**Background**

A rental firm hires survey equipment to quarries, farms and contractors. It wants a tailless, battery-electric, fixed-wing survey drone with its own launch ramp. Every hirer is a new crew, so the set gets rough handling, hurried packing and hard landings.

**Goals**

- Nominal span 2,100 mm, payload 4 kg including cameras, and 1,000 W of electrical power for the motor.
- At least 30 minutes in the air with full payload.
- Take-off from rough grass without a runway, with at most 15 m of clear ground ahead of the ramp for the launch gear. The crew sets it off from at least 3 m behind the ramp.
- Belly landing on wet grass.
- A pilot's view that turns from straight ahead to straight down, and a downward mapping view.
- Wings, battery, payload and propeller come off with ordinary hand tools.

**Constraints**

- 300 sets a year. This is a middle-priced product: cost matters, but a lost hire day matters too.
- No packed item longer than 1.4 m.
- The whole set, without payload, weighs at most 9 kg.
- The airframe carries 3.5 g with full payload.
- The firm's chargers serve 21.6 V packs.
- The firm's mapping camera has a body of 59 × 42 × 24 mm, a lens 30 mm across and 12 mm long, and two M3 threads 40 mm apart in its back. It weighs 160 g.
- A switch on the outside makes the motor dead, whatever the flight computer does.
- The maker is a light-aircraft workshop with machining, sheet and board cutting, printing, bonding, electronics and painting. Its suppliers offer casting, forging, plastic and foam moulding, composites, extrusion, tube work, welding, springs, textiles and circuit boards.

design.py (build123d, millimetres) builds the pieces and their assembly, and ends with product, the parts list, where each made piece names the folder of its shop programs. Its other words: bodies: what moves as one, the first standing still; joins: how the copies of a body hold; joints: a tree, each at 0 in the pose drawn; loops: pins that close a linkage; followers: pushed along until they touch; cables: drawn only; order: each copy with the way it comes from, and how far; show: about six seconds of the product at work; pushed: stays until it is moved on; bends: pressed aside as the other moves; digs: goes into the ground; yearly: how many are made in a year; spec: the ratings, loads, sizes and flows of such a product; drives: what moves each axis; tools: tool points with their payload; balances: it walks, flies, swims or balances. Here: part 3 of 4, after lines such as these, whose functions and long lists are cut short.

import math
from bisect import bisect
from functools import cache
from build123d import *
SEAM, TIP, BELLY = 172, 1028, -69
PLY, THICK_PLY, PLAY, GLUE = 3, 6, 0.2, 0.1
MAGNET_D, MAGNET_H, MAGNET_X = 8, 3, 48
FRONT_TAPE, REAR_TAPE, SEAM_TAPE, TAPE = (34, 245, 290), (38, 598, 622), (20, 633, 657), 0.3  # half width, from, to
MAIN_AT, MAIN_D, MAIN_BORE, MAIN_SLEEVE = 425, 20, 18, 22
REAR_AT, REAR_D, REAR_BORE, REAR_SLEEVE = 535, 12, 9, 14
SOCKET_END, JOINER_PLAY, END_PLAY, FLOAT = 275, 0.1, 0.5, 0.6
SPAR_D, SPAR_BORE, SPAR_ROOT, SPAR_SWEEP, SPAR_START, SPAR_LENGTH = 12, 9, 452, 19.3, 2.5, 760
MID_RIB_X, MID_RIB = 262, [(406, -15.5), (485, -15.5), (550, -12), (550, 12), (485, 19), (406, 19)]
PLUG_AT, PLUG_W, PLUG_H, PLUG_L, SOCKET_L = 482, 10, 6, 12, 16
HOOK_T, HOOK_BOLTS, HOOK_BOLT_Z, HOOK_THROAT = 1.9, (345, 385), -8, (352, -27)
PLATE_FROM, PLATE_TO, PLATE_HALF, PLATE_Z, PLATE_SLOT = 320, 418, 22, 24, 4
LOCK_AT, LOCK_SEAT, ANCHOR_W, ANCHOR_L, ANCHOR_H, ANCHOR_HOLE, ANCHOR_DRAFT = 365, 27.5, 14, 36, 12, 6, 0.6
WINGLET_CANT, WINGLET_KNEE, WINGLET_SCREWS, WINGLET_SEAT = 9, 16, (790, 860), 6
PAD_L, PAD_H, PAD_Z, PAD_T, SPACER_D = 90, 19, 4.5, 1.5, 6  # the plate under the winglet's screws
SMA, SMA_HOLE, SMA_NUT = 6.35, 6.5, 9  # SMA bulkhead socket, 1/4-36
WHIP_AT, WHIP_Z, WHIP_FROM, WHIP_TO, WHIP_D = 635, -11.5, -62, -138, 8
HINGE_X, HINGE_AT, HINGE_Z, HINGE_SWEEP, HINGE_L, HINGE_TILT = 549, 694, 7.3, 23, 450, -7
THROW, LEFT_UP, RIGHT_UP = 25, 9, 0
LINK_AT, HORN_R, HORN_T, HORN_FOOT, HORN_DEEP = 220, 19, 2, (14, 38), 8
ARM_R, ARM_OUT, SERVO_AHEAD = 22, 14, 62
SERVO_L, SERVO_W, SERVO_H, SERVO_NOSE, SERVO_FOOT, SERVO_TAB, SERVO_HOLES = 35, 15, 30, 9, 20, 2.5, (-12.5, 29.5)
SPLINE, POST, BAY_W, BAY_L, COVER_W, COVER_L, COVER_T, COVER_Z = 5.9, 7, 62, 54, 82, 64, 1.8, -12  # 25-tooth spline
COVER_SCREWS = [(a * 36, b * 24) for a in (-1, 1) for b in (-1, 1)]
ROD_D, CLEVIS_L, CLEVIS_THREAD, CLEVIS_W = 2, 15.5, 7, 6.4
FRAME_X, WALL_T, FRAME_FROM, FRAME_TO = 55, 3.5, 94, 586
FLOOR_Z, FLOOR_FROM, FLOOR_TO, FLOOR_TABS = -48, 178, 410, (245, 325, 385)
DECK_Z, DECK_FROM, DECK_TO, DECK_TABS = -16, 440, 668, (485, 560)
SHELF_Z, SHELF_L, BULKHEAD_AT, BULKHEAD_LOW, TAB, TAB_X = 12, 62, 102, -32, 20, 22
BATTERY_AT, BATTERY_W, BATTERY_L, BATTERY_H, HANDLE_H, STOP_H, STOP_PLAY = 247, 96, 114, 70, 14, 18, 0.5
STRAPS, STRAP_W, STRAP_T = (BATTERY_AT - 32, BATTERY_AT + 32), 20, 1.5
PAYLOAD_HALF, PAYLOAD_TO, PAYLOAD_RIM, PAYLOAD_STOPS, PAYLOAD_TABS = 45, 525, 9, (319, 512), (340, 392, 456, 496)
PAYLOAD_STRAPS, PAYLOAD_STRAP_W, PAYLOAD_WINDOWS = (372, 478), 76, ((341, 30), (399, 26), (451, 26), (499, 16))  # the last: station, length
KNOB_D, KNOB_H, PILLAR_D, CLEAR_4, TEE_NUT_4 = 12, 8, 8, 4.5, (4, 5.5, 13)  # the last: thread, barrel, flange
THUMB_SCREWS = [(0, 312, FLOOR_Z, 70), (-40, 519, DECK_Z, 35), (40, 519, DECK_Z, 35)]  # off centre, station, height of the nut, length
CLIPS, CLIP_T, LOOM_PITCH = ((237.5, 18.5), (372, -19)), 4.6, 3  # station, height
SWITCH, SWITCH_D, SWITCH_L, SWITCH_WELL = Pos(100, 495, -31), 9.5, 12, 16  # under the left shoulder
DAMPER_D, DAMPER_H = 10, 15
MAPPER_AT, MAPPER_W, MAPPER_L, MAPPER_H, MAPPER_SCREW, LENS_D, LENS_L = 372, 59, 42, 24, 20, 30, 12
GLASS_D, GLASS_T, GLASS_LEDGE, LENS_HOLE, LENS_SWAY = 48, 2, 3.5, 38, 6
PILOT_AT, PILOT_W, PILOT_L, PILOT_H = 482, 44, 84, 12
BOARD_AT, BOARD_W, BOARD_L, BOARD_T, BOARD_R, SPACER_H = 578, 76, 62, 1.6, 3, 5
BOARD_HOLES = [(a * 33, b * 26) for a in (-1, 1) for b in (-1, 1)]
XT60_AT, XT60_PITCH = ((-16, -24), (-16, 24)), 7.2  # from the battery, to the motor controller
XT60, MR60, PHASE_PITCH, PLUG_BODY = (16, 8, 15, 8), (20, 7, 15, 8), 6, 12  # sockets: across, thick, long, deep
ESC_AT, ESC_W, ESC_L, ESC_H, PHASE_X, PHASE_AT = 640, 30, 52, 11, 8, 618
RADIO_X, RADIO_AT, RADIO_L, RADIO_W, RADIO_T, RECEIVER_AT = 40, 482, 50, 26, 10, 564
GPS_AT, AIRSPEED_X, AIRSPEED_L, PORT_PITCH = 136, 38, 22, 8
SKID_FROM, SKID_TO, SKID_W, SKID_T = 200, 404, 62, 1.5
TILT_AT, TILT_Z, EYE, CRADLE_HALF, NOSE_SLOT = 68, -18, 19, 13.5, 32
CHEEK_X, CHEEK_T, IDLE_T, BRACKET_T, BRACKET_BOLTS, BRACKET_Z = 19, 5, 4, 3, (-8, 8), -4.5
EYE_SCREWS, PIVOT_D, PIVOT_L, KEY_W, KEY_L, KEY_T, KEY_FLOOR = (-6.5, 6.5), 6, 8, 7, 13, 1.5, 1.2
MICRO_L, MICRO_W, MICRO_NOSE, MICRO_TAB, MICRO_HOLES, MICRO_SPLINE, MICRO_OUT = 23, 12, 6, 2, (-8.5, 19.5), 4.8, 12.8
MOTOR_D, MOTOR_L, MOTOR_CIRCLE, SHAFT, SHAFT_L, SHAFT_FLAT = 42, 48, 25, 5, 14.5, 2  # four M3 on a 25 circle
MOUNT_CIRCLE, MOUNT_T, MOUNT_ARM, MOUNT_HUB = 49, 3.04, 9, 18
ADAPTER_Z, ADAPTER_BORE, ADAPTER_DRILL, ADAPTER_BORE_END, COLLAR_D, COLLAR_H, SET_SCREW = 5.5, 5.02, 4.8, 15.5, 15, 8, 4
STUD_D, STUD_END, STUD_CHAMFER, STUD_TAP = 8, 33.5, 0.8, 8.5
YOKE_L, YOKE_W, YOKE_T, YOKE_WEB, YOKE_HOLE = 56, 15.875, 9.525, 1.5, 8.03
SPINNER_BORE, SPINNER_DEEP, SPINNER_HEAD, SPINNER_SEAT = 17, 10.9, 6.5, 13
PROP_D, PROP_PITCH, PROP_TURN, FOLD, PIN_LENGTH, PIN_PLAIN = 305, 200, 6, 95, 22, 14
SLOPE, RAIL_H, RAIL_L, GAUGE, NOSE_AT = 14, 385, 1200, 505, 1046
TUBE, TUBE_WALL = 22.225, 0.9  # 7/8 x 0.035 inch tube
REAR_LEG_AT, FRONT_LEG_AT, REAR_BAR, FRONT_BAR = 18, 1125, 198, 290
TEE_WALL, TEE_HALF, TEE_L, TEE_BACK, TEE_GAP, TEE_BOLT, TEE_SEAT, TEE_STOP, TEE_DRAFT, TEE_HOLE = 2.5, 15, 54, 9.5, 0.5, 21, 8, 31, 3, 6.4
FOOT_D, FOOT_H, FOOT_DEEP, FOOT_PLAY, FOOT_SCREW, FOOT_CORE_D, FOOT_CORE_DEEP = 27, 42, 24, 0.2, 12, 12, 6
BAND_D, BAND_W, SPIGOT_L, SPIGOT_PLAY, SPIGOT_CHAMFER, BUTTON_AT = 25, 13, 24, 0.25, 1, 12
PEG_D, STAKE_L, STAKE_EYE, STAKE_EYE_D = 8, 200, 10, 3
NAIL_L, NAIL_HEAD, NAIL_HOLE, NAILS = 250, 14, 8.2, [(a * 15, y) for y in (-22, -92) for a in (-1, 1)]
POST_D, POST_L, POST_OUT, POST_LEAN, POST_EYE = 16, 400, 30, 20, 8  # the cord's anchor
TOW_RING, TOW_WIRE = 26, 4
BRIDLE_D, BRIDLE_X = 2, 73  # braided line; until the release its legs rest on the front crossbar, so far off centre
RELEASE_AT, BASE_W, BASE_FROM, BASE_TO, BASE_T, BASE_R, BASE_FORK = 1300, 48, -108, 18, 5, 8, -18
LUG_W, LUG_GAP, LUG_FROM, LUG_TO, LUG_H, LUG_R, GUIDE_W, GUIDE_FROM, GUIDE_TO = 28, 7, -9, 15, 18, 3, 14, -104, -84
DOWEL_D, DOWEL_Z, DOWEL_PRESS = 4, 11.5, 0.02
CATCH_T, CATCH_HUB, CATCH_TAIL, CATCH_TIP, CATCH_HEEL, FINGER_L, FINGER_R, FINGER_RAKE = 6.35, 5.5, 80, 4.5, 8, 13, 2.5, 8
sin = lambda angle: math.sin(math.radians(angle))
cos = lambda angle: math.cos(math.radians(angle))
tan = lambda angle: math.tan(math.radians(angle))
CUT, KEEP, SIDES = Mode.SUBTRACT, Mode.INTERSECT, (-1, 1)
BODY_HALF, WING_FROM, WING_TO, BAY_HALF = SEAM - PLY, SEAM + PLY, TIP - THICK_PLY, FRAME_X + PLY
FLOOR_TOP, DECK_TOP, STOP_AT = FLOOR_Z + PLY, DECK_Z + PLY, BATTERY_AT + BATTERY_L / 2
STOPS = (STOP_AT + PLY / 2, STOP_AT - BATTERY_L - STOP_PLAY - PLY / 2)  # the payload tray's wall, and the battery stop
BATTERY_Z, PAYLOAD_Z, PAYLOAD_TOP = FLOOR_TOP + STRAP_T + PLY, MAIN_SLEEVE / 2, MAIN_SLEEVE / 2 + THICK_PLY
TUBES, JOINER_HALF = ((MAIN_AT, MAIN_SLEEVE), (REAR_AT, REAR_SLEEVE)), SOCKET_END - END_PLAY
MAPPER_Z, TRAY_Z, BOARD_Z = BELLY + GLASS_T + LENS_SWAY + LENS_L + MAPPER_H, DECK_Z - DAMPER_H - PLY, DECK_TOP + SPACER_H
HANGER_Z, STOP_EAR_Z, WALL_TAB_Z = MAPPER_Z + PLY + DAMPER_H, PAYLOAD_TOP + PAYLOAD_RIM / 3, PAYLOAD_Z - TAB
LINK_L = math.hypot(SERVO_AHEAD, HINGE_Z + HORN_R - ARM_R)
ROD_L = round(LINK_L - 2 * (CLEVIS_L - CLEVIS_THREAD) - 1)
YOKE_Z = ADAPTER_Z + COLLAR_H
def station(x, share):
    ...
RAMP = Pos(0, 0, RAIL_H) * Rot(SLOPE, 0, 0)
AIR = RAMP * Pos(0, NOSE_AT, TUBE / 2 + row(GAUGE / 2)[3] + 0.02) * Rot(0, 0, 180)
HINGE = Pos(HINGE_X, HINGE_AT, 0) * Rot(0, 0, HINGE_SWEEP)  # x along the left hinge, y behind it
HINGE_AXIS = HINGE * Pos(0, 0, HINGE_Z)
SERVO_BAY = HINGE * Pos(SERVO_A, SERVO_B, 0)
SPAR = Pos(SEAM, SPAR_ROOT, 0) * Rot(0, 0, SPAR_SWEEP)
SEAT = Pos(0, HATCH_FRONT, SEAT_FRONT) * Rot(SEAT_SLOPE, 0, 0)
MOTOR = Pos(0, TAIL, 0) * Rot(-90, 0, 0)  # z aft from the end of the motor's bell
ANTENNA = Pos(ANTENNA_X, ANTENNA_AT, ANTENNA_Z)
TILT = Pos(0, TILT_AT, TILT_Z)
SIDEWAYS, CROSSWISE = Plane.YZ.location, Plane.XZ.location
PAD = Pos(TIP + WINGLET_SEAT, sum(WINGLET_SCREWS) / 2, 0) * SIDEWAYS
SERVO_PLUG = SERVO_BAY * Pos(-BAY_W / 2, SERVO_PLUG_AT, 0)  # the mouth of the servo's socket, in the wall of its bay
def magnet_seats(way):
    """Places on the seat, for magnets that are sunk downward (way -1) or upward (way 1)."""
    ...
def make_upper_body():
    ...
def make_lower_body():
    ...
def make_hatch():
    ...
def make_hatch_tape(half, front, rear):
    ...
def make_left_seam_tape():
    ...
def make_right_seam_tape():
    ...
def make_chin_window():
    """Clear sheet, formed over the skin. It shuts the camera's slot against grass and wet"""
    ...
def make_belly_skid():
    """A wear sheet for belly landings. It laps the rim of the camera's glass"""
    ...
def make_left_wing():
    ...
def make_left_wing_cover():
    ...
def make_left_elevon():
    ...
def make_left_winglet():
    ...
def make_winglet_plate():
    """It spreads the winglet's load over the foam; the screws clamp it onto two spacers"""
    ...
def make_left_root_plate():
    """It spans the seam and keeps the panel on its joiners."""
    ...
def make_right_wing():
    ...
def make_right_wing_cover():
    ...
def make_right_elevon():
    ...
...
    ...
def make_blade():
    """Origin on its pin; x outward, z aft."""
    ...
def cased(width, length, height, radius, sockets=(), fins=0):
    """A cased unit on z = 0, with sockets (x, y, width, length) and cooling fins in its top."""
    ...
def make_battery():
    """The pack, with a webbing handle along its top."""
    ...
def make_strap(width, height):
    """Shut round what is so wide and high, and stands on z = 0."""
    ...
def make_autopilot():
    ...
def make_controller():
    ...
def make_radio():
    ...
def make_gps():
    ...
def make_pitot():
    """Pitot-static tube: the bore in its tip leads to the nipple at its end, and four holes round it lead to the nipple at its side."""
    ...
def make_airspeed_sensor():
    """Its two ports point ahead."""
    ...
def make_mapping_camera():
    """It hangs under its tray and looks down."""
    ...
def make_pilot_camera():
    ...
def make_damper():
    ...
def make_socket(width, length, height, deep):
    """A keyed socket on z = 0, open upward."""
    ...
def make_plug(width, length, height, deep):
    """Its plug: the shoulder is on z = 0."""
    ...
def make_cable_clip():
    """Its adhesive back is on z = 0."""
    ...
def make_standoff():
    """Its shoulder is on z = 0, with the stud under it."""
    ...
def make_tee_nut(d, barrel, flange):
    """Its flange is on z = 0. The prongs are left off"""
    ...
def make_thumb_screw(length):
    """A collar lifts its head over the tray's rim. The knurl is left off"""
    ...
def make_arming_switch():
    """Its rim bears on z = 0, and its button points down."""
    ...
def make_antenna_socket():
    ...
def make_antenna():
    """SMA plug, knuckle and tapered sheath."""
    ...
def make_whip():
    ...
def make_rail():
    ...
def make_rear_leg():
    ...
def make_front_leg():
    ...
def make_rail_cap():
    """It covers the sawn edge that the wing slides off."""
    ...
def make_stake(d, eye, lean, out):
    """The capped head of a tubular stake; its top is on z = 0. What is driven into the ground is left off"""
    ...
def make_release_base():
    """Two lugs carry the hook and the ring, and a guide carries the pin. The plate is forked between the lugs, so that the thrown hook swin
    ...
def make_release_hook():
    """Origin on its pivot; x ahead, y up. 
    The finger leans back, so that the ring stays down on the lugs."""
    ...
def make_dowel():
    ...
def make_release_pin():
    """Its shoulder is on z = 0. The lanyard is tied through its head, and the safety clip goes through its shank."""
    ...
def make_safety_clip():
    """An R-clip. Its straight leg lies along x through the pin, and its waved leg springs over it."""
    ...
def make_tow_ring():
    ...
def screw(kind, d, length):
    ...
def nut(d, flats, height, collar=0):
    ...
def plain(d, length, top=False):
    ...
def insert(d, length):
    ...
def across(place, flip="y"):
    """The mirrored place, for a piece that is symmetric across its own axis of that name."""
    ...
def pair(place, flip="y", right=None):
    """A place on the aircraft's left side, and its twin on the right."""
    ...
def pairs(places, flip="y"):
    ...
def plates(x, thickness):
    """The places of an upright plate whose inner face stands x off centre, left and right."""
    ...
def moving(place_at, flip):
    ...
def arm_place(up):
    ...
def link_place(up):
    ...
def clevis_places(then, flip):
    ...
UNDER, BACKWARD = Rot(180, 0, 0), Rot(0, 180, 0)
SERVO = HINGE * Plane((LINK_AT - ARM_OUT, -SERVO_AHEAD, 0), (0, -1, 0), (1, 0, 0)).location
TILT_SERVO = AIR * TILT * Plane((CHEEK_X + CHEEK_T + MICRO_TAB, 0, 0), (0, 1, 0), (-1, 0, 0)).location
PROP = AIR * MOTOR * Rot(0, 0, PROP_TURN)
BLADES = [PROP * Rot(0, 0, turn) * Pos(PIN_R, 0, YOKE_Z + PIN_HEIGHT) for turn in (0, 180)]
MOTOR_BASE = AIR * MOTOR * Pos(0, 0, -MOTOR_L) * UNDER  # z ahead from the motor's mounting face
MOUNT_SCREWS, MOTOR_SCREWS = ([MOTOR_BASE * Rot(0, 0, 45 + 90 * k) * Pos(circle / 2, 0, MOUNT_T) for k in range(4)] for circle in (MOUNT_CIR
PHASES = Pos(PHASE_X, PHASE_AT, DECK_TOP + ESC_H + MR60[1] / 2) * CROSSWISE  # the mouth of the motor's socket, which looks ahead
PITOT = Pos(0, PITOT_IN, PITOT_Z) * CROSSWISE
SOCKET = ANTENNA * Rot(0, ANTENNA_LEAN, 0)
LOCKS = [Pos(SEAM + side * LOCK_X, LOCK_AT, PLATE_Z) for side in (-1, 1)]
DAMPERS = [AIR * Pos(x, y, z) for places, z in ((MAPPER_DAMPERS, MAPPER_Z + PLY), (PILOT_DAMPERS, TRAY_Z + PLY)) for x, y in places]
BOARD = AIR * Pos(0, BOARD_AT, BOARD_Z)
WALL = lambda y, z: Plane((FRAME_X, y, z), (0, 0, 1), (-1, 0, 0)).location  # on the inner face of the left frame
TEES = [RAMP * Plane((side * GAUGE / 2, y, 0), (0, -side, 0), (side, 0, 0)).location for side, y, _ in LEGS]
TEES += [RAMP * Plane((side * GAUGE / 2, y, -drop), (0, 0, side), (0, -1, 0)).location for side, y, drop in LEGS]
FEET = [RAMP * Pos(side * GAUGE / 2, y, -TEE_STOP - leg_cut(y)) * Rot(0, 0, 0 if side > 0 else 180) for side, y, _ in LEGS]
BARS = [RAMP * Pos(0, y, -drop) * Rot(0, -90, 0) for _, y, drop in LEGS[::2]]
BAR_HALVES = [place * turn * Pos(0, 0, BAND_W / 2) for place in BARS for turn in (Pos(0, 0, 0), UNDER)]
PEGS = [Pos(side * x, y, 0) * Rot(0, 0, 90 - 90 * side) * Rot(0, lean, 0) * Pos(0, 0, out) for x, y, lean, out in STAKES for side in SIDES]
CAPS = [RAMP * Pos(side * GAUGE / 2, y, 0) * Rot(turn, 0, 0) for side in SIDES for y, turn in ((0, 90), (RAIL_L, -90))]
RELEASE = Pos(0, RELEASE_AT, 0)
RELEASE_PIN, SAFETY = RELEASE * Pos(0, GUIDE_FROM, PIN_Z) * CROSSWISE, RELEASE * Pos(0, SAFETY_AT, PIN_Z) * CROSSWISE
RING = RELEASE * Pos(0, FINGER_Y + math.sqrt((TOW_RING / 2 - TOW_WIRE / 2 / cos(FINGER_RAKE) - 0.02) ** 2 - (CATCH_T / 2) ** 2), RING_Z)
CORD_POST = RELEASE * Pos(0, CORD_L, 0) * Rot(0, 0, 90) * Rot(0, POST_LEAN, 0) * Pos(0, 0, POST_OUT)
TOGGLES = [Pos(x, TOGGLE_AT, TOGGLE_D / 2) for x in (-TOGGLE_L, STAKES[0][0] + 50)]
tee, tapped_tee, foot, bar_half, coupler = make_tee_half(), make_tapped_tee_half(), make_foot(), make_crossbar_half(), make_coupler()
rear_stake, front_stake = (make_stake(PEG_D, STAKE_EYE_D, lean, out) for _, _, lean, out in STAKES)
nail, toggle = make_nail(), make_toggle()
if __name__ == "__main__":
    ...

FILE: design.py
    rail, rear_leg, front_leg, side_frame, damper, magnet = make_rail(), make_rear_leg(), make_front_leg(), make_side_frame(), make_damper(), plain(MAGNET_D, MAGNET_H)
    body_rib, wing_rib, middle_rib, tip_rib, hook, anchor = make_body_rib(), make_wing_rib(), make_middle_rib(), make_tip_rib(), make_tow_hook(), make_root_anchor()
    main_socket = make_tube(MAIN_SLEEVE, MAIN_D + JOINER_PLAY, SOCKET_END - SEAM)
    rear_socket = make_tube(REAR_SLEEVE, REAR_D + JOINER_PLAY, SOCKET_END - SEAM)
    spar, doubler, spacer, winglet_plate = make_tube(SPAR_D, SPAR_BORE, SPAR_LENGTH - SPAR_START), make_spar_doubler(), make_tube(SPACER_D, 3.2, WINGLET_SEAT), make_winglet_plate()
    rail_cap, clip, standoff, tee_nut_3, tee_nut_4 = make_rail_cap(), make_cable_clip(), make_standoff(), make_tee_nut(3, 4, 10), make_tee_nut(*TEE_NUT_4)
    servo_case_, servo_output_, servo_arm, servo_cover, servo_frame = make_servo_case(), make_servo_output(), make_servo_arm(), make_servo_cover(), make_servo_frame()
    horn, pushrod, clevis, blade = make_horn(), make_pushrod(), make_clevis(), make_blade()
    battery_strap, payload_strap = make_strap(BATTERY_W, PLY + BATTERY_H), make_strap(PAYLOAD_STRAP_W, THICK_PLY)

    payload_cheek, payload_stop, socket_60, plug_60 = make_payload_cheek(), make_payload_stop(), make_socket(*XT60), make_plug(*XT60[:2], PLUG_BODY, XT60[3])
    front_thumb_screw, rear_thumb_screw = (make_thumb_screw(length) for *_, length in THUMB_SCREWS[:2])
    front_pillar, rear_pillar = (make_tube(PILLAR_D, CLEAR_4, PAYLOAD_Z - z - PLY) for _, _, z, _ in THUMB_SCREWS[:2])
    antenna, antenna_seat, antenna_socket, radio = make_antenna(), make_antenna_seat(), make_antenna_socket(), make_radio()
    socket_3, plug_3 = make_socket(PLUG_W, PLUG_H, SOCKET_L, 6), make_plug(PLUG_W, PLUG_H, PLUG_L, 6)
    insert_3, insert_5, lock_nut = insert(3, 5), insert(5, 8), nut(3, 5.5, 2.4, 1.6)
    assembly = Compound(children=[
        *[RAMP * Pos(side * GAUGE / 2, 0, 0) * Rot(-90, 0, 0) * rail for side in SIDES],  # Rail
        *[place * rail_cap for place in CAPS],  # Rail cap
        *[place * rear_leg for place in FEET[:2]],  # Rear leg
        *[place * front_leg for place in FEET[2:]],  # Front leg
        *[place * foot for place in FEET],  # Foot
        *[place * Pos(0, -FOOT_D / 2, FOOT_SCREW) * CROSSWISE * screw("TAPPING", 3.5, 9.5) for place in FEET],  # Foot screw
        *[place * tee for place in TEES],  # Tee half
        *[place * BACKWARD * tapped_tee for place in TEES],  # Tapped tee half
        *[place * Pos(0, TEE_BOLT, TEE_SEAT) * screw("ISO7380", 6, 16) for place in TEES],  # Tee screw
        *[place * coupler for place in BARS],  # Coupler
        *[place * bar_half for place in BAR_HALVES],  # Crossbar half
        *[place * Pos(0, -TUBE / 2, BUTTON_AT) * CROSSWISE * screw("TAPPING", 3.5, 9.5) for place in BAR_HALVES],  # Crossbar screw
        *[place * rear_stake for place in PEGS[:2]],  # Rear stake
        *[place * front_stake for place in PEGS[2:]],  # Front stake
        RELEASE * make_release_base(),  # Release base-1
        RELEASE * Pos(-CATCH_T / 2, 0, DOWEL_Z) * SIDEWAYS * make_release_hook(),  # Release hook-1
        RELEASE * Pos(-LUG_W / 2, 0, DOWEL_Z) * SIDEWAYS * make_dowel(),  # Hook pivot-1
        RELEASE_PIN * make_release_pin(),  # Release pin-1
        SAFETY * make_safety_clip(),  # Safety clip-1
        RING * make_tow_ring(),  # Tow ring-1
        *[RELEASE * Pos(x, y, BASE_T) * nail for x, y in NAILS],  # Ground nail
        CORD_POST * make_stake(POST_D, POST_EYE, POST_LEAN, POST_OUT),  # Cord anchor-1
        *[place * toggle for place in TOGGLES],  # Lanyard toggle
        AIR * make_lower_body(),  # Lower body-1
        AIR * make_upper_body(),  # Upper body-1
        AIR * make_hatch(),  # Hatch-1
        *[AIR * place * magnet for way_ in (-1, 1) for place in magnet_seats(way_)],  # Magnet
        AIR * make_hatch_tape(*FRONT_TAPE),  # Front hatch tape-1
        AIR * make_hatch_tape(*REAR_TAPE),  # Rear hatch tape-1
        AIR * Pos(0, 0, BELLY - SKID_T) * make_belly_skid(),  # Belly skid-1
        AIR * Pos(0, MAPPER_AT, BELLY) * plain(GLASS_D, GLASS_T),  # Camera window-1
        AIR * make_chin_window(),  # Chin window-1
        *[place * side_frame for place in plates(FRAME_X, PLY)],  # Side frame
        AIR * Pos(0, 0, FLOOR_Z) * make_floor(),  # Floor-1
        AIR * Pos(0, STOPS[1] + PLY / 2, FLOOR_TOP) * CROSSWISE * make_battery_stop(),  # Battery stop-1
        AIR * Pos(0, 0, DECK_Z) * make_deck(),  # Deck-1
        AIR * Pos(0, BULKHEAD_AT + PLY, 0) * CROSSWISE * make_nose_bulkhead(),  # Nose bulkhead-1
        AIR * Pos(0, 0, SHELF_Z) * make_nose_shelf(),  # Nose shelf-1
        AIR * Pos(-SEAM, MAIN_AT, 0) * SIDEWAYS * make_tube(MAIN_SLEEVE, MAIN_D + JOINER_PLAY, 2 * SEAM),  # Main sleeve-1
        AIR * Pos(-SEAM, REAR_AT, 0) * SIDEWAYS * make_tube(REAR_SLEEVE, REAR_D + JOINER_PLAY, 2 * SEAM),  # Rear sleeve-1
        AIR * Pos(-JOINER_HALF, MAIN_AT, 0) * SIDEWAYS * make_joiner(MAIN_D, MAIN_BORE),  # Main joiner-1
        AIR * Pos(-JOINER_HALF, REAR_AT, 0) * SIDEWAYS * make_joiner(REAR_D, REAR_BORE),  # Rear joiner-1
        *[place * body_rib for place in plates(BODY_HALF, PLY)],  # Body rib
        *[place * hook for place in plates(BODY_HALF - HOOK_T, HOOK_T)],  # Tow hook
        *[place * screw("ISO7380", 3, 10) for place in pairs([Pos(SEAM, y, HOOK_BOLT_Z) * SIDEWAYS for y in HOOK_BOLTS])],  # Hook screw
        *[place * lock_nut for place in pairs([Pos(BODY_HALF - HOOK_T, y, HOOK_BOLT_Z) * SIDEWAYS * UNDER for y in HOOK_BOLTS])],  # Hook nut
        *[place * anchor for place in pairs(LOCKS)],  # Root anchor
        *[place * insert_5 for place in pairs(LOCKS)],  # Root insert
        *[place * screw("ISO7380", 5, 12) for place in pairs([lock * Pos(0, 0, LOCK_SEAT - PLATE_Z) for lock in LOCKS])],  # Root screw
        AIR * make_left_root_plate(),  # Left root plate-1
        AIR * make_right_root_plate(),  # Right root plate-1
        AIR * make_left_seam_tape(),  # Left seam tape-1
        AIR * make_right_seam_tape(),  # Right seam tape-1
        *[place * socket_3 for place in pair(Pos(SEAM - SOCKET_L, PLUG_AT, 0) * SIDEWAYS, "x")],  # Root socket
        *[place * plug_3 for place in pair(Pos(SEAM, PLUG_AT, 0) * SIDEWAYS, "x")],  # Root plug
        AIR * make_left_wing(),  # Left wing-1
        AIR * make_right_wing(),  # Right wing-1
        AIR * make_left_wing_cover(),  # Left wing cover-1
        AIR * make_right_wing_cover(),  # Right wing cover-1
        *[place * wing_rib for place in plates(SEAM, PLY)],  # Wing rib
        *[place * middle_rib for place in plates(MID_RIB_X, THICK_PLY)],  # Middle rib
        *[place * doubler for place in plates(WING_FROM, THICK_PLY)],  # Spar doubler
        *[place * tip_rib for place in plates(WING_TO, THICK_PLY)],  # Tip rib
        *[place * main_socket for place in pair(Pos(SEAM, MAIN_AT, 0) * SIDEWAYS)],  # Main socket
        *[place * rear_socket for place in pair(Pos(SEAM, REAR_AT, 0) * SIDEWAYS)],  # Rear socket
        *[place * spar for place in pair(SPAR * Pos(SPAR_START, 0, 0) * SIDEWAYS)],  # Spar
        AIR * make_left_winglet(),  # Left winglet-1
        AIR * make_right_winglet(),  # Right winglet-1
        *[place * insert_3 for place in pairs([Pos(TIP, y, 0) * SIDEWAYS for y in WINGLET_SCREWS])],  # Winglet insert
        *[place * spacer for place in pairs([Pos(TIP, y, 0) * SIDEWAYS for y in WINGLET_SCREWS])],  # Winglet spacer
        *[place * winglet_plate for place in pair(PAD, "x")],  # Winglet plate
        *[place * screw("ISO7380", 3, 12) for place in pairs([Pos(TIP + WINGLET_SEAT + PAD_T, y, 0) * SIDEWAYS for y in WINGLET_SCREWS])],  # Winglet screw
        AIR * HINGE_AXIS * Rot(LEFT_UP, 0, 0) * HINGE_AXIS.inverse() * make_left_elevon(),  # Left elevon-1
        AIR * make_right_elevon(),  # Right elevon-1
        AIR * HINGE_AXIS * make_hinge_tape(LEFT_UP),  # Left hinge tape-1
        AIR * across(HINGE_AXIS * Pos(HINGE_L, 0, 0), "x") * make_hinge_tape(RIGHT_UP),  # Right hinge tape-1
        *[place * Pos(0, 0, -HORN_T / 2) * horn for place in moving(lambda up: HINGE_AXIS * Rot(up, 0, 0) * Pos(LINK_AT, 0, 0) * SIDEWAYS, "z")],  # Horn
        *[place * servo_frame for place in pair(SERVO_BAY * Pos(0, 0, COVER_Z + COVER_T))],  # Servo frame
        *[place * servo_cover for place in pair(SERVO_BAY * Pos(0, 0, COVER_Z))],  # Servo cover
        *[place * screw("TAPPING", 2.2, 9.5) for place in pairs([SERVO_BAY * Pos(a, b, COVER_Z) * UNDER for a, b in COVER_SCREWS])],  # Cover screw
        *[place * servo_case_ for place in pair(SERVO)],  # Elevon servo
        *[place * screw("TAPPING", 2.2, 9.5) for place in pairs([SERVO * Pos(x, 0, SERVO_TAB) for x in SERVO_HOLES])],  # Servo screw
        *[place * socket_3 for place in pair(SERVO_PLUG * Pos(-SOCKET_L, 0, 0) * SIDEWAYS, "x")],  # Servo socket
        *[place * plug_3 for place in pair(SERVO_PLUG * SIDEWAYS, "x")],  # Servo plug
        *[place * servo_output_ for place in moving(arm_place, "x")],  # Elevon servo output
        *[place * servo_arm for place in moving(arm_place, "x")],  # Servo arm
        *[place * Pos(0, 0, ARM_OUT + 1.5) * screw("ISO7380", 3, 6) for place in moving(arm_place, "x")],  # Arm screw
        *[place * Pos(0, (LINK_L + ROD_L) / 2, 0) * CROSSWISE * pushrod for place in moving(link_place, "x")],  # Pushrod
        *[place * clevis for place in clevis_places(Pos(0, 0, 0), "x")],  # Clevis
        *[place * nut(ROD_D, 4, 1.6) for place in clevis_places(Pos(0, CLEVIS_L, 0) * Rot(-90, 0, 0), "x")],  # Clevis nut
        *[place * screw("ISO4762", 2, 6) for place in clevis_places(Pos(CLEVIS_W / 2, 0, 0) * SIDEWAYS, "y")],  # Clevis pin
        *[place * antenna_seat for place in pair(ANTENNA)],  # Antenna seat
        *[place * antenna_socket for place in pair(SOCKET)],  # Antenna socket
        *[place * nut(SMA, 8, SMA_NUT) for place in pair(SOCKET)],  # Antenna nut
        *[place * antenna for place in pair(SOCKET * Pos(0, 0, SMA_NUT))],  # Antenna
        AIR * Pos(WHIP_FROM, WHIP_AT, WHIP_Z) * Rot(0, -90, 0) * make_whip(),  # Control antenna-1
        AIR * MOTOR * make_motor_ring(),  # Motor ring-1
        *[place * UNDER * insert_3 for place in MOUNT_SCREWS],  # Mount insert
        MOTOR_BASE * make_motor_mount(),  # Motor mount-1
        *[place * UNDER * Pos(0, 0, MOUNT_T) * screw("ISO7380", 3, 8) for place in MOUNT_SCREWS],  # Mount screw
        *[place * screw("ISO7380", 3, 8) for place in MOTOR_SCREWS],  # Motor screw
        MOTOR_BASE * make_motor_stator(),  # Motor stator-1
        PROP * make_motor_rotor(),  # Motor rotor-1
        PROP * make_prop_adapter(),  # Propeller adapter-1
        PROP * Pos(0, SHAFT_FLAT + 5, ADAPTER_Z + COLLAR_H / 2) * Rot(-90, 0, 0) * plain(SET_SCREW, 5, top=True),  # Set screw-1
        PROP * Pos(0, 0, YOKE_Z) * make_prop_yoke(),  # Propeller yoke-1
        PROP * Pos(0, 0, YOKE_Z + YOKE_T) * nut(STUD_D, 13, 6.8, 2.4),  # Propeller nut-1
        PROP * Pos(0, 0, YOKE_Z + YOKE_T) * make_spinner(),  # Spinner-1
        PROP * Pos(0, 0, YOKE_Z + YOKE_T + SPINNER_SEAT) * screw("ISO4762", 3, 10),  # Spinner screw-1
        *[place * blade for place in BLADES],  # Blade
        *[place * Pos(0, -YOKE_W / 2, 0) * CROSSWISE * screw("ISO4762", 3, PIN_LENGTH) for place in BLADES],  # Blade pin
        *[place * Pos(0, YOKE_W / 2, 0) * CROSSWISE * UNDER * lock_nut for place in BLADES],  # Blade nut
        AIR * Pos(0, BATTERY_AT, BATTERY_Z) * make_battery(),  # Battery-1
        AIR * Pos(0, BATTERY_AT, BATTERY_Z - PLY) * make_battery_tray(),  # Battery tray-1
        *[AIR * Pos(0, y, BATTERY_Z - PLY) * battery_strap for y in STRAPS],  # Battery strap
        AIR * Pos(0, 0, PAYLOAD_Z) * make_payload_tray(),  # Payload tray-1
        *[place * payload_cheek for place in plates(PAYLOAD_HALF, PLY)],  # Payload cheek
        AIR * Pos(0, STOP_AT + PLY, 0) * CROSSWISE * make_payload_wall(),  # Payload wall-1
        *[AIR * Pos(0, y + PLY / 2, 0) * CROSSWISE * payload_stop for y in PAYLOAD_STOPS],  # Payload stop
        AIR * Pos(0, 0, HANGER_Z) * make_camera_hanger(),  # Camera hanger-1
        *[AIR * Pos(0, y, PAYLOAD_Z) * payload_strap for y in PAYLOAD_STRAPS],  # Payload strap
        *[AIR * Pos(x, y, z + PLY) * front_pillar for x, y, z, _ in THUMB_SCREWS[:1]],  # Front pillar
        *[AIR * Pos(x, y, z + PLY) * rear_pillar for x, y, z, _ in THUMB_SCREWS[1:]],  # Rear pillar
        *[AIR * Pos(x, y, PAYLOAD_TOP) * front_thumb_screw for x, y, *_ in THUMB_SCREWS[:1]],  # Front thumb screw
        *[AIR * Pos(x, y, PAYLOAD_TOP) * rear_thumb_screw for x, y, *_ in THUMB_SCREWS[1:]],  # Rear thumb screw
        *[AIR * Pos(x, y, z) * UNDER * tee_nut_4 for x, y, z, _ in THUMB_SCREWS],  # Payload nut
        *[place * damper for place in DAMPERS],  # Damper
        *[place * Pos(0, 0, DAMPER_H + PLY) * screw("ISO7380", 3, 8) for place in DAMPERS],  # Damper screw
        *[place * Pos(0, 0, -PLY) * UNDER * screw("ISO7380", 3, 8) for place in DAMPERS],  # Tray screw
        AIR * Pos(0, 0, MAPPER_Z) * make_camera_tray(),  # Camera tray-1
        AIR * Pos(0, MAPPER_AT, MAPPER_Z) * make_mapping_camera(),  # Mapping camera-1
        *[AIR * Pos(side * MAPPER_SCREW, MAPPER_AT, MAPPER_Z + PLY) * screw("ISO7380", 3, 8) for side in SIDES],  # Camera screw
        AIR * Pos(0, 0, TRAY_Z) * make_autopilot_tray(),  # Autopilot tray-1
        AIR * Pos(0, PILOT_AT, TRAY_Z + PLY) * make_autopilot(),  # Autopilot-1
        BOARD * make_power_board(),  # Power board-1
        *[BOARD * Pos(x, y, -SPACER_H) * standoff for x, y in BOARD_HOLES],  # Board standoff
        *[BOARD * Pos(x, y, BOARD_T) * screw("ISO7380", 3, 5) for x, y in BOARD_HOLES],  # Board screw
        *[BOARD * Pos(x, y, -SPACER_H - PLY) * UNDER * lock_nut for x, y in BOARD_HOLES],  # Board nut
        BOARD * Pos(*XT60_AT[0], BOARD_T) * socket_60,  # Battery socket-1
        BOARD * Pos(*XT60_AT[0], BOARD_T + XT60[2]) * plug_60,  # Battery plug-1
        BOARD * Pos(*XT60_AT[1], BOARD_T) * socket_60,  # Controller socket-1
        BOARD * Pos(*XT60_AT[1], BOARD_T + XT60[2]) * plug_60,  # Controller plug-1
        AIR * Pos(0, ESC_AT, DECK_TOP) * make_controller(),  # Motor controller-1
        AIR * PHASES * Pos(0, 0, -MR60[2]) * make_socket(*MR60),  # Phase socket-1
        AIR * PHASES * make_plug(*MR60[:2], PLUG_BODY, MR60[3]),  # Phase plug-1
        AIR * Pos(RADIO_X, RADIO_AT, DECK_TOP) * radio,  # Video transmitter-1
        AIR * Pos(-RADIO_X, RADIO_AT, DECK_TOP) * radio,  # Telemetry radio-1
        AIR * across(WALL(RECEIVER_AT, -3)) * cased(16, 36, 7, 2),  # Control receiver-1
        *[AIR * WALL(y, z) * clip for y, z in CLIPS],  # Cable clip
        AIR * SWITCH * make_arming_switch(),  # Arming switch-1
        AIR * Pos(0, GPS_AT, SHELF_Z + PLY) * make_gps(),  # Satellite receiver-1
        AIR * Pos(AIRSPEED_X, GPS_AT, SHELF_Z + PLY) * make_airspeed_sensor(),  # Airspeed sensor-1
        AIR * PITOT * make_pitot(),  # Pitot tube-1
        AIR * TILT * make_camera_bracket(),  # Camera bracket-1
        *[AIR * Pos(x, BULKHEAD_AT - BRACKET_T, BRACKET_Z) * CROSSWISE * screw("ISO7380", 3, 8) for x in BRACKET_BOLTS],  # Bracket screw
        *[AIR * Pos(x, BULKHEAD_AT + PLY, BRACKET_Z) * CROSSWISE * UNDER * tee_nut_3 for x in BRACKET_BOLTS],  # Bracket nut
        TILT_SERVO * servo_case(MICRO_L, MICRO_W, MICRO_NOSE, 16, 10, MICRO_TAB, MICRO_HOLES, MICRO_SPLINE),  # Tilt servo-1
        TILT_SERVO * servo_output(MICRO_SPLINE, 5.05, MICRO_OUT, 2),  # Tilt servo output-1
        *[TILT_SERVO * Pos(x, 0, 0) * UNDER * screw("TAPPING", 2.2, 6.5) for x in MICRO_HOLES],  # Tilt servo screw
        TILT_SERVO * Pos(0, 0, MICRO_OUT) * make_tilt_arm(),  # Tilt arm-1
        TILT_SERVO * Pos(0, 0, MICRO_OUT + KEY_FLOOR) * screw("ISO7045", 2, 5),  # Tilt arm screw-1
        AIR * TILT * make_camera_cradle(),  # Camera cradle-1
        AIR * TILT * Pos(-CRADLE_HALF - 0.5 - IDLE_T, 0, 0) * SIDEWAYS * make_tube(PIVOT_D, PIVOT_D - 1, PIVOT_L),  # Cradle pivot-1
        AIR * TILT * make_pilot_camera(),  # Pilot camera-1
        *[AIR * TILT * Pos(x, 12, 0) * CROSSWISE * UNDER * screw("ISO7045", 2, 5) for x in EYE_SCREWS],  # Cradle screw
    ])


# ---------------------------------------------------------------- the product
def at(place, x=0, y=0, z=0):
    return [round(v, 3) for v in (place * Pos(x, y, z)).position]


def way(place, x, y, z):
    return [round(v, 5) for v in ((place * Pos(x, y, z)).position - place.position).normalized()]


def some(name, *numbers):
    return [f"{name}-{n}" for n in numbers]


def every(name, count):
    return some(name, *range(1, count + 1))


def put(copies, place=None, direction=None, travel=40, **words):
    step = {"put": [copies] if isinstance(copies, str) else copies, **words}
    return step | {"from": way(place, *direction), "travel": travel} if direction else step


def moves(*stretches):
    """A path out of its place in the aircraft, from directions and lengths."""
    return [[round(v * length, 2) for v in way(AIR, *direction)] for direction, length in stretches]


def group(name, *steps):
    return {"group": name, "steps": list(steps)}


def copies_of(steps):
    return [copy for step in steps for copy in (copies_of(step["steps"]) if "group" in step else step["put"]) if copy[0] != "@"]


def made(name, material, finish, **words):
    return {name: {"folder": name.lower().replace(" ", "_"), "material": material, "finish": finish, **words}}


def handed(name, material, finish):
    return made(f"Left {name}", material, finish) | made(f"Right {name}", material, finish)


def bought(name, what, finish=None, grams=None, material=None, **words):
    return {name: {"bought": what, **{key: value for key, value in (("finish", finish), ("grams", grams), ("material", material)) if value}, **words}}


def thread(d, pitch, start, end, male=False):
    return {"male": male, "d": d, "pitch": pitch, "from": list(start), "to": list(end)}


def carbon(name, d, bore, length):
    return bought(name, f"carbon fibre tube {d} x {bore} x {length:g}", "black plastic", round(math.pi / 4 * (d * d - bore * bore) * length * 0.00155), "carbon fibre")


def hold_down(end, z, length):
    """A thumb screw of the payload tray, and the pillar that it clamps."""
    return (bought(f"{end} thumb screw", f"knurled thumb screw M4 x {length}, plastic head", BLACK, round(1 + 0.08 * length, 1), "steel", threads=[thread(4, 0.7, (0, 0, 0), (0, 0, -length), True)])
            | bought(f"{end} pillar", f"nylon spacer {PILLAR_D} x {CLEAR_4} x {PAYLOAD_Z - z - PLY:g}", "white plastic", material="PA6"))


def peg(name, d, length, finish):
    return bought(name, f"tubular aluminium ground stake {d} x {length}", finish, material="aluminium")


UP, DOWN, LEFT, RIGHT, AFT, AHEAD = (0, 0, 1), (0, 0, -1), (1, 0, 0), (-1, 0, 0), (0, 1, 0), (0, -1, 0)
WORLD, HANDS = Pos(0, 0, 0), (("Left", 1, 1), ("Right", 2, -1))
WHITE, WHITE_PAINT, RED_PAINT, YELLOW, GREY, BLACK = "#e4e8e4 plastic", "#e4e8e4 paint", "#b8322a paint", "#e0a82c plastic", "#a9b2b5 plastic", "black plastic"
MOTOR_NAME = "brushless outrunner motor 4250, 500 rpm/V, 22 V 1000 W, two ball bearings"
SERVO_NAME = "digital servo 35 x 15 x 30, 6 V 1.5 A, 0.75 N m, metal gears, ball bearings, potentiometer"
MICRO_NAME = "micro servo 23 x 12 x 26, 6 V 0.7 A, 0.2 N m"

pieces = {
    **made("Lower body", "foam", WHITE), **made("Upper body", "foam", WHITE), **made("Hatch", "foam", WHITE),

    **handed("wing", "foam", WHITE), **handed("wing cover", "foam", WHITE), **handed("elevon", "foam", WHITE), **handed("winglet", "foam", YELLOW),
    **handed("root plate", "PA12", GREY), **made("Belly skid", "ABS", "white plastic"), **made("Winglet plate", "ABS", YELLOW),
    **made("Body rib", "plywood", WHITE_PAINT), **made("Wing rib", "plywood", WHITE_PAINT), **made("Tip rib", "plywood", WHITE_PAINT),
    **{name: entry for kind in ("Middle rib", "Spar doubler", "Side frame", "Floor", "Battery stop", "Battery tray", "Deck", "Nose bulkhead", "Nose shelf", "Camera tray", "Autopilot tray",
                                 "Payload tray", "Payload cheek", "Payload wall", "Payload stop", "Camera hanger")
       for name, entry in made(kind, "plywood", "plywood").items()},
    **made("Root anchor", "ABS", "white plastic"), **made("Servo frame", "ABS", "white plastic"), **made("Servo cover", "PA12", "white plastic"), **made("Antenna seat", "PA12", WHITE),
    **made("Camera bracket", "PA12", BLACK), **made("Camera cradle", "PA12", BLACK), **made("Motor ring", "PA12", WHITE, inside=BLACK),
    **made("Chin window", "PETG", "clear"),
    **made("Horn", "phenolic laminate", "#d8bd48 plastic"),
    **made("Pushrod", "stainless steel 304", "stainless steel",
           threads=[thread(ROD_D, 0.4, (0, 0, z0), (0, 0, z1), True) for z0, z1 in ((0, CLEVIS_THREAD + 2), (ROD_L, ROD_L - CLEVIS_THREAD - 2))]),
    **made("Tow hook", "stainless steel 304", "stainless steel"), **made("Motor mount", "aluminium 6061-T6", "black paint"),
    **made("Propeller adapter", "aluminium 7075-T6", "aluminium"), **made("Propeller yoke", "aluminium 6061-T6", "black paint"),
    **made("Spinner", "acetal (POM)", BLACK), **made("Power board", "FR4", "green"),
    **{name: entry for kind in ("Rail", "Rear leg", "Front leg", "Crossbar half", "Foot", "Release base") for name, entry in made(kind, "aluminium 6061-T6", "aluminium").items()},
    **made("Tee half", "aluminium A380", "aluminium"), **made("Tapped tee half", "aluminium A380", "aluminium"), **made("Coupler", "acetal (POM)", BLACK),
    **made("Release pin", "stainless steel 303", "stainless steel"), **made("Release hook", "stainless steel 304", "stainless steel"),
    **carbon("Main joiner", MAIN_D, MAIN_BORE, 2 * JOINER_HALF), **carbon("Rear joiner", REAR_D, REAR_BORE, 2 * JOINER_HALF),
    **carbon("Main sleeve", MAIN_SLEEVE, MAIN_D + JOINER_PLAY, 2 * SEAM), **carbon("Rear sleeve", REAR_SLEEVE, REAR_D + JOINER_PLAY, 2 * SEAM),
    **carbon("Main socket", MAIN_SLEEVE, MAIN_D + JOINER_PLAY, SOCKET_END - SEAM), **carbon("Rear socket", REAR_SLEEVE, REAR_D + JOINER_PLAY, SOCKET_END - SEAM),
    **carbon("Spar", SPAR_D, SPAR_BORE, SPAR_LENGTH - SPAR_START),
    **bought("Motor stator", MOTOR_NAME, "dark grey paint", 130, threads=[thread(3, 0.5, at(spot), at(spot, z=-6)) for spot in (Rot(0, 0, 45 + 90 * k) * Pos(MOTOR_CIRCLE / 2, 0, 0) for k in range(4))]),
    **bought("Motor rotor", MOTOR_NAME, "black paint", 100),
    **bought("Blade", "folding propeller blade 12 x 8 inch, 8 mm root, 3 mm pin", BLACK, 10, "PA6-GF30"),
    **bought("Blade pin", "blade bolt M3 x 22 with plain shank, grade 12.9", "blackened steel", 1.6, "steel", threads=[thread(3, 0.5, (0, 0, -PIN_PLAIN), (0, 0, -PIN_LENGTH), True)]),
    **bought("Elevon servo", SERVO_NAME, BLACK, 26), **bought("Elevon servo output", SERVO_NAME, "brass", 2, threads=[thread(3, 0.5, (0, 0, ARM_OUT), (0, 0, ARM_OUT - 6))]),
    **bought("Servo arm", "servo arm, 25-tooth spline, 22 mm", "dark grey paint", 1.5, "aluminium"),
    **bought("Clevis", "clevis M2", "dark grey plastic", 0.6, "PA6-GF30", threads=[thread(2, 0.4, (0, CLEVIS_L, 0), (0, CLEVIS_L - CLEVIS_THREAD, 0)),
             *[thread(2, 0.4, (side * CLEVIS_W / 2, 0, 0), (side * (HORN_T + PLAY) / 2, 0, 0)) for side in SIDES]]),
    **bought("Tilt servo", MICRO_NAME, BLACK, 12), **bought("Tilt servo output", MICRO_NAME, "brass", 1, threads=[thread(2, 0.4, (0, 0, MICRO_OUT), (0, 0, MICRO_OUT - 6))]),
    **bought("Tilt arm", "micro servo arm, 21-tooth spline", BLACK, 0.2, "PA6-GF30"), **bought("Cradle pivot", "brass tube 6 x 5 x 8", "brass", 0.6, "brass"),
    **bought("Left hinge tape", "fibre hinge tape 24 mm", WHITE, 2, "PET", flexible=True), **bought("Right hinge tape", "fibre hinge tape 24 mm", WHITE, 2, "PET", flexible=True),
    **bought("Front hatch tape", "cloth tape 45 mm", GREY, 1, "fabric"), **bought("Rear hatch tape", "cloth tape 24 mm", GREY, 1, "fabric"),
    **{name: entry for hand, *_ in HANDS for name, entry in bought(f"{hand} seam tape", "cloth tape 24 mm", GREY, 0.3, "fabric").items()},
    **bought("Battery", "lithium-ion battery pack 6S5P 21.6 V 17.5 Ah 50 A, with protection board, fuse, thermistor and carrying handle", "blue plastic", 1500),
    **bought("Battery strap", "hook-and-loop webbing strap 20 mm", "red fabric", 6, "fabric"), **bought("Payload strap", "hook-and-loop webbing strap 20 mm", "red fabric", 6, "fabric"),
    **hold_down("Front", *THUMB_SCREWS[0][2:]), **hold_down("Rear", *THUMB_SCREWS[1][2:]),
    **bought("Payload nut", "pronged tee nut M4", "zinc steel", 1.2, "steel", threads=[thread(4, 0.7, (0, 0, 1), (0, 0, PLAY - PLY))]),
    **bought("Battery socket", "XT60 board connector 60 A", "yellow plastic", 4), **bought("Battery plug", "XT60 anti-spark plug 60 A", "yellow plastic", 5),
    **bought("Controller socket", "XT60 board connector 60 A", "yellow plastic", 4), **bought("Controller plug", "XT60 plug 60 A", "yellow plastic", 4),
    **bought("Phase socket", "MR60 keyed three-pin socket 60 A", "yellow plastic", 5), **bought("Phase plug", "MR60 keyed three-pin plug 60 A", "yellow plastic", 5),
    **bought("Motor controller", "brushless motor controller 6S 80 A with heat sink and brake", "dark grey paint", 70),
    **bought("Autopilot", "autopilot 5 V 2.5 W with gyros and accelerometers", BLACK, 60),
    **bought("Satellite receiver", "satellite receiver with compass 5 V 0.3 W", BLACK, 32), **bought("Airspeed sensor", "airspeed sensor 5 V 0.02 W with barometer on its static port", "grey plastic", 6),
    **bought("Pitot tube", "pitot-static tube 4 mm with two 2.5 mm nipples", "aluminium", 5, "aluminium"),
    **bought("Telemetry radio", "telemetry radio 5 V 1 W", "aluminium", 22), **bought("Video transmitter", "video transmitter 12 V 3 W with heat sink", "red paint", 24),
    **bought("Control receiver", "radio control receiver 5 V 0.3 W", BLACK, 8),
    **bought("Arming switch", "latching push switch 30 V 0.5 A", "red plastic", 2),
    **bought("Mapping camera", "mapping camera 5 V 3 W", BLACK, 160, threads=[thread(3, 0.5, (side * MAPPER_SCREW, 0, 0), (side * MAPPER_SCREW, 0, -6)) for side in SIDES]),
    **bought("Pilot camera", "video camera 19 mm 12 V 1 W", BLACK, 9, threads=[thread(2, 0.4, (x, 10, 0), (x, 6, 0)) for x in EYE_SCREWS]),
    **bought("Camera window", "coated glass window 48 x 2", "clear", 9, "glass"), **bought("Cable clip", "self-adhesive cable clip", "white plastic", 0.4, "PA6"),
    **bought("Damper", "soft silicone damper 10 x 15, M3 at both ends, 4 N/mm", "black rubber", 3, "silicone", threads=[thread(3, 0.5, (0, 0, z0), (0, 0, z1)) for z0, z1 in ((0, 6), (DAMPER_H, DAMPER_H - 6))]),
    **bought("Antenna", "whip antenna 150 mm with SMA plug", BLACK, 16, threads=[thread(SMA, 0.706, (0, 0, 0), (0, 0, 6))]),
    **bought("Antenna socket", "SMA bulkhead socket 1/4-36", "brass", 3, "brass", threads=[thread(SMA, 0.706, (0, 0, -3), (0, 0, SMA_NUT + 5), True)]),
    **bought("Antenna nut", "SMA barrel nut 1/4-36", "brass", 1.8, "brass", threads=[thread(SMA, 0.706, (0, 0, 0), (0, 0, SMA_NUT))]),
    **bought("Control antenna", "sleeve antenna 8 x 76", BLACK, 5),
    **bought("Root socket", "keyed three-pin socket 3 A", BLACK, 1), **bought("Root plug", "keyed three-pin plug 3 A", BLACK, 1),
    **bought("Servo socket", "keyed three-pin socket 3 A", BLACK, 1), **bought("Servo plug", "keyed three-pin plug 3 A", BLACK, 1),
    **bought("Winglet insert", "knurled press-in bush for wood, M3 x 5", "brass", material="brass", threads=[thread(3, 0.5, (0, 0, 0), (0, 0, -5))]),
    **bought("Winglet spacer", "nylon spacer 6 x 3.2 x 6", "white plastic", 0.2, "PA6"), **bought("Rail cap", "ribbed rubber plug for 7/8 inch tube", "black rubber", 2.5, "rubber"),
    **bought("Board standoff", "hexagon standoff M3 x 5, male and female", "brass", 1.3, "brass",
             threads=[thread(3, 0.5, (0, 0, 0), (0, 0, -8), True), thread(3, 0.5, (0, 0, SPACER_H), (0, 0, 0.8))]),
    **bought("Bracket nut", "pronged tee nut M3", "zinc steel", 0.7, "steel", threads=[thread(3, 0.5, (0, 0, 1), (0, 0, PLAY - PLY))]),
    **bought("Tow ring", "welded steel ring 30 x 4", "zinc steel", 8, "steel"), **bought("Lanyard toggle", "hollow plastic pull handle 18 x 80", "red plastic", 8, "PP"),
    **bought("Safety clip", "R-clip 1.6 mm for a 6 mm pin", "stainless steel", material="stainless spring steel 301", flexible=True),
    **peg("Rear stake", PEG_D, STAKE_L, RED_PAINT), **peg("Front stake", PEG_D, STAKE_L, RED_PAINT),
    **peg("Ground nail", PEG_D, NAIL_L, "aluminium"), **peg("Cord anchor", POST_D, POST_L, RED_PAINT),
    # Machine screws without a lock nut have a nylon locking patch
    **{name: {"bought": what} for what, names in {
        "TAPPING 3.5x9.5": ("Foot screw", "Crossbar screw"), "TAPPING 2.2x9.5": ("Cover screw", "Servo screw"), "TAPPING 2.2x6.5": ("Tilt servo screw",),
        "ISO7380 M6x16": ("Tee screw",), "ISO7380 M5x12": ("Root screw",), "INSERT M5x8": ("Root insert",),
        "ISO7380 M3x6": ("Arm screw",), "ISO7380 M3x8": ("Mount screw", "Motor screw", "Damper screw", "Tray screw", "Camera screw", "Bracket screw"),
        "ISO7380 M3x5": ("Board screw",), "ISO7380 M3x10": ("Hook screw",), "ISO7380 M3x12": ("Winglet screw",), "ISO4762 M3x10": ("Spinner screw",),
        "ISO4762 M2x6": ("Clevis pin",), "ISO7045 M2x5": ("Cradle screw", "Tilt arm screw"), "ISO4026 M4x5": ("Set screw",),
        "ISO10511 M3": ("Hook nut", "Blade nut", "Board nut"), "ISO7040 M8": ("Propeller nut",),
        "ISO4032 M2": ("Clevis nut",), "INSERT M3x5": ("Mount insert",), "MAGNET 8x3": ("Magnet",), "ISO2338 4x28": ("Hook pivot",)}.items() for name in names},
}


def tee_shut(n):
    return [put(f"Tee half-{n}", TEES[n - 1], UP), put(f"Tee screw-{n}", TEES[n - 1], UP)]


def ramp_side(n):
    steps = [put(f"Rail-{n}"), *[put(f"Rail cap-{k}", CAPS[k - 1], UP) for k in (2 * n - 1, 2 * n)]]
    for k, leg in ((n, f"Rear leg-{n}"), (n + 2, f"Front leg-{n}")):
        steps += [put(f"Tapped tee half-{k}", TEES[k - 1], DOWN), put(leg, TEES[k - 1], UP), *tee_shut(k),
                  put(f"Foot-{k}", RAMP, DOWN), put(f"Foot screw-{k}", FEET[k - 1], AHEAD)]
    return group(f"ramp side {n}", *steps)


def crossbar(n):
    steps = [step for k in (2 * n - 1, 2 * n) for step in (put(f"Crossbar half-{k}", BAR_HALVES[k - 1], UP), put(f"Crossbar screw-{k}", BAR_HALVES[k - 1], AHEAD))]
    return group(f"crossbar {n}", put(f"Coupler-{n}"), *steps)


ramp_steps = [
    ramp_side(1), put("@ramp side 1"), put(some("Tapped tee half", 5, 7), RAMP, AFT),
    crossbar(1), put("@crossbar 1", RAMP, AHEAD), *tee_shut(5), crossbar(2), put("@crossbar 2", RAMP, AHEAD), *tee_shut(7),
    put(some("Tapped tee half", 6, 8), RAMP, AFT), ramp_side(2), put("@ramp side 2", RAMP, AHEAD), *tee_shut(6), *tee_shut(8),
    *[put(stake_, place, UP) for stake_, place in zip(every("Rear stake", 2) + every("Front stake", 2), PEGS)],
    group("release", put("Release base-1"), put("Release hook-1", WORLD, UP), put("Hook pivot-1", WORLD, LEFT), put("Release pin-1", WORLD, AHEAD)),
    put("@release", WORLD, UP), put(every("Ground nail", 4), WORLD, UP), put("Safety clip-1", WORLD, LEFT), put(every("Lanyard toggle", 2), WORLD, UP),
    put("Cord anchor-1", CORD_POST, UP), put("Tow ring-1", WORLD, (0, -sin(FINGER_RAKE), cos(FINGER_RAKE)))]


def panel(hand, n, side):
    out, along = (side, 0, 0), (side * cos(HINGE_SWEEP), sin(HINGE_SWEEP), 0)
    two, four = (2 * n - 1, 2 * n), range(4 * n - 3, 4 * n + 1)
    return group(
        f"{hand} panel",
        group(f"{hand} spars", put(f"Wing rib-{n}"), put([f"Main socket-{n}", f"Rear socket-{n}"], AIR, out), put(f"Spar doubler-{n}", AIR, out, 120), put(f"Middle rib-{n}", AIR, out),
              put(f"Spar-{n}", AIR, (side * cos(SPAR_SWEEP), sin(SPAR_SWEEP), 0), SPAR_LENGTH / 3), put(f"Root plug-{n}", AIR, out)),
        put(f"{hand} wing-1"), put(f"@{hand} spars", AIR, DOWN, 70), put(f"Servo socket-{n}", AIR, DOWN), put(f"{hand} wing cover-1", AIR, DOWN), put(f"Servo frame-{n}", AIR, DOWN),
        put(f"Servo plug-{n}", path=moves((along, 12), (DOWN, 40))),
        put(f"Root anchor-{2 * n}", AIR, UP), put(f"Root insert-{2 * n}", AIR, UP),
        group(f"{hand} servo", put(f"Servo cover-{n}"), put([f"Elevon servo-{n}", f"Elevon servo output-{n}"], AIR, along, 60), put(some("Servo screw", *two), AIR, along),
              put(f"Servo arm-{n}", AIR, along), put(f"Arm screw-{n}", AIR, along)),
        put(f"@{hand} servo", AIR, DOWN, 50), put(some("Cover screw", *four), AIR, DOWN),
        put(f"{hand} hinge tape-1", AIR, UP), group(f"{hand} flap", put(f"{hand} elevon-1"), put(f"Horn-{n}", AIR * across(HINGE) if side < 0 else AIR * HINGE * Rot(LEFT_UP, 0, 0), UP)),
        put(f"@{hand} flap", AIR, (-side * sin(HINGE_SWEEP), cos(HINGE_SWEEP), -0.2), 70),
        group(f"{hand} link", put(f"Pushrod-{n}"), *[put(f"{end}-{k}", clevis_places(WORLD, "x")[k - 1], AHEAD, 12) for k in two for end in ("Clevis nut", "Clevis")]),
        put(f"@{hand} link", AIR, UP), put(some("Clevis pin", *two), AIR, along, 10),
        put(f"Tip rib-{n}", AIR, out), put(some("Winglet insert", *two), AIR, out), put(f"{hand} winglet-1", AIR, out),
        put(some("Winglet spacer", *two), AIR, out), put(f"Winglet plate-{n}", AIR, out), put(some("Winglet screw", *two), AIR, out))


def root(hand, n, side):
    out, two = (side, 0, 0), (2 * n - 1, 2 * n)
    return [group(f"{hand} root", put(f"Body rib-{n}"), put(f"Tow hook-{n}", AIR, (-side, 0, 0)), put(some("Hook screw", *two), AIR, out), put(some("Hook nut", *two), AIR, (-side, 0, 0))),
            put(f"@{hand} root", AIR, out), put(f"Root anchor-{2 * n - 1}", AIR, UP), put(f"Root insert-{2 * n - 1}", AIR, UP)]


def aerial(hand, n):
    return [group(f"{hand} socket", put(f"Antenna seat-{n}"), put(f"Antenna socket-{n}", pair(SOCKET)[n - 1], DOWN), put(f"Antenna nut-{n}", pair(SOCKET)[n - 1], UP)),
            put(f"@{hand} socket", AIR, UP)]


# The frame is equipped and wired on the bench, and every fixed lead is laid, before the body is glued shut
aircraft_steps = [
    group("frame", put("Floor-1"), put("Battery stop-1", AIR, UP), put("Side frame-1", AIR, LEFT), put(["Deck-1", "Nose shelf-1"], AIR, RIGHT), put("Nose bulkhead-1", AIR, RIGHT),
          put(every("Bracket nut", 2), AIR, AFT, 15), put(every("Payload nut", 3), AIR, DOWN), put(every("Cable clip", 2), AIR, RIGHT),
          put("Side frame-2", AIR, RIGHT), put(["Video transmitter-1", "Telemetry radio-1", "Control receiver-1"], AIR, UP), put(["Main sleeve-1", "Rear sleeve-1"], AIR, LEFT, 240),
          put(some("Damper", 5, 6, 7, 8), AIR, DOWN), put(some("Damper screw", 5, 6, 7, 8), AIR, UP),
          group("autopilot", put("Autopilot tray-1"), put("Autopilot-1", AIR, UP)), put("@autopilot", AIR, DOWN), put(some("Tray screw", 5, 6, 7, 8), AIR, DOWN),
          put(every("Board standoff", 4), AIR, UP), put(every("Board nut", 4), AIR, DOWN),
          group("board", put("Power board-1"), put(["Battery socket-1", "Controller socket-1"], AIR, UP)), put("@board", AIR, UP), put(every("Board screw", 4), AIR, UP),
          put("Motor controller-1", AIR, UP), put(["Phase socket-1", "Controller plug-1"], AIR, UP), put(["Satellite receiver-1", "Airspeed sensor-1"], AIR, UP)),
    put("Lower body-1"), put("@frame", AIR, UP, 100), put(["Camera window-1", "Control antenna-1", "Arming switch-1"], AIR, DOWN), put("Belly skid-1", AIR, DOWN),
    group("duct", put("Motor ring-1"), put(every("Mount insert", 4), AIR, AFT, 60)), put("@duct", path=moves((AFT, 12), (UP, 60))), put(every("Root socket", 2), AIR, UP),
    group("top", put("Upper body-1"), put("Pitot tube-1", AIR, DOWN), put(every("Magnet", 4), AIR * SEAT, UP), *[step for hand, n, _ in HANDS for step in aerial(hand, n)]),
    put("@top", AIR, UP, 100), *[step for hand in HANDS for step in root(*hand)],
    group("nose camera", put("Camera bracket-1"), group("cradle", put("Camera cradle-1"), put("Tilt arm-1", AIR, LEFT)), put("@cradle", AIR, AHEAD), put("Cradle pivot-1", AIR, RIGHT),
          put(["Tilt servo-1", "Tilt servo output-1"], AIR, LEFT), put(every("Tilt servo screw", 2), AIR, LEFT), put("Tilt arm screw-1", AIR, RIGHT),
          put("Pilot camera-1", AIR, AHEAD), put(every("Cradle screw", 2), AIR, AFT)),
    put("@nose camera", path=moves((AHEAD, 6), (RIGHT, 12), (DOWN, 70))), put(every("Bracket screw", 2), AIR, AHEAD, 120),
    put("Chin window-1", AIR, (0, -1, -1)),
    group("motor", put(["Motor stator-1", "Motor rotor-1"]), put("Motor mount-1", AIR, AHEAD), put(every("Motor screw", 4), AIR, AHEAD)),
    put("@motor", AIR, AFT, 60), put(every("Mount screw", 4), AIR, AFT, 60), put("Phase plug-1", path=moves((AHEAD, 16), (UP, 60))),
    put(["Main joiner-1", "Rear joiner-1"], AIR, LEFT, 560),
    *[step for hand, n, side in HANDS for step in (panel(hand, n, side), put(f"@{hand} panel", AIR, (side, 0, 0), 220),
                                                  put(f"{hand} root plate-1", AIR, UP), put(some("Root screw", 2 * n - 1, 2 * n), AIR, UP))],
    group("pack", put("Battery tray-1"), put("Battery-1", AIR, UP), put(every("Battery strap", 2), in_place="threaded")),
    put("@pack", path=moves((AFT, 101), (UP, 130))), put("Battery plug-1", AIR, UP, 50),
    group("payload", put("Payload cheek-1"), put("Camera hanger-1", AIR, RIGHT), put(every("Damper", 4), AIR, DOWN), put(every("Damper screw", 4), AIR, UP),
          put("Payload tray-1", AIR, RIGHT), put("Payload cheek-2", AIR, RIGHT), put("Payload wall-1", AIR, AHEAD), put(every("Payload stop", 2), AIR, UP),
          put(["Front pillar-1", *every("Rear pillar", 2)], AIR, DOWN), put(every("Payload strap", 2), in_place="threaded"),
          group("mapper", put("Mapping camera-1"), put("Camera tray-1", AIR, UP), put(every("Camera screw", 2), AIR, UP)), put("@mapper", AIR, DOWN), put(every("Tray screw", 4), AIR, DOWN)),
    put("@payload", AIR, UP, 150), put(["Front thumb screw-1", *every("Rear thumb screw", 2)], AIR, UP, 90),
    put("Propeller adapter-1", AIR, AFT), put("Set screw-1", PROP, AFT),
    group("propeller", put("Propeller yoke-1"), put(every("Blade", 2), AIR, AFT),
          *[step for k, place in enumerate(BLADES, 1) for step in (put(f"Blade pin-{k}", place, AHEAD), put(f"Blade nut-{k}", place, AFT))]),
    put("@propeller", AIR, AFT), put("Propeller nut-1", AIR, AFT), put("Spinner-1", AIR, AFT), put("Spinner screw-1", AIR, AFT),
    group("lid", put("Hatch-1"), put(some("Magnet", 5, 6, 7, 8), AIR * SEAT, DOWN)), put("@lid", AIR, UP),
    put(["Front hatch tape-1", "Rear hatch tape-1", "Left seam tape-1", "Right seam tape-1"], AIR, UP),
    *[put(f"Antenna-{n}", place, UP) for n, place in enumerate(pair(SOCKET), 1)]]

links = {
    "propeller": ["Motor rotor-1", "Propeller adapter-1", "Set screw-1", "Propeller yoke-1", "Propeller nut-1", "Spinner-1", "Spinner screw-1", *every("Blade pin", 2), *every("Blade nut", 2)],
    "blade 1": ["Blade-1"], "blade 2": ["Blade-2"],
    "pilot camera": ["Tilt servo output-1", "Tilt arm-1", "Tilt arm screw-1", "Camera cradle-1", "Cradle pivot-1", "Pilot camera-1", *every("Cradle screw", 2)]}
LAUNCH = round(RAIL_L - NOSE_AT + station(GAUGE / 2, 1))  # until the trailing edge leaves the rails
CORD_EYE = at(CORD_POST, -POST_D / 2, 0, -STAKE_EYE)


def bridle(side):
    """One leg, before the release: from its loop in the tow hook, across the open top of the front crossbar, to its knot on the ring."""
    over = [at(RAMP, side * BRIDLE_X, FRONT_LEG_AT + (TUBE / 2 + 1.6) * sin(turn), -FRONT_BAR + (TUBE / 2 + 1.6) * cos(turn)) for turn in (32, 80)]
    return [at(AIR, -side * (BODY_HALF - HOOK_T - 1), HOOK_THROAT[0] + 1, HOOK_THROAT[1]), *over, at(RING, side * TOW_RING / 2, 0, TOW_WIRE / 2)]


def ring_swing():
    """The centre and the angle of the freed ring's swing, which ends with the bridle straight between the hooks and the cord's anchor."""
    hook, bend, _, knot, anchor = (Vector(0, y, z) for _, y, z in (*bridle(1), CORD_EYE))
    line = (anchor - hook).normalized()
    lifted, angle = hook + line * (bend - hook).length, line.get_angle(knot - bend)
    centre = (bend + lifted) / 2 + Vector(LEFT).cross(lifted - bend) / 2 / tan(angle / 2)
    return at(Pos(centre)), round(angle, 1)


SWING_AT, SWING = ring_swing()
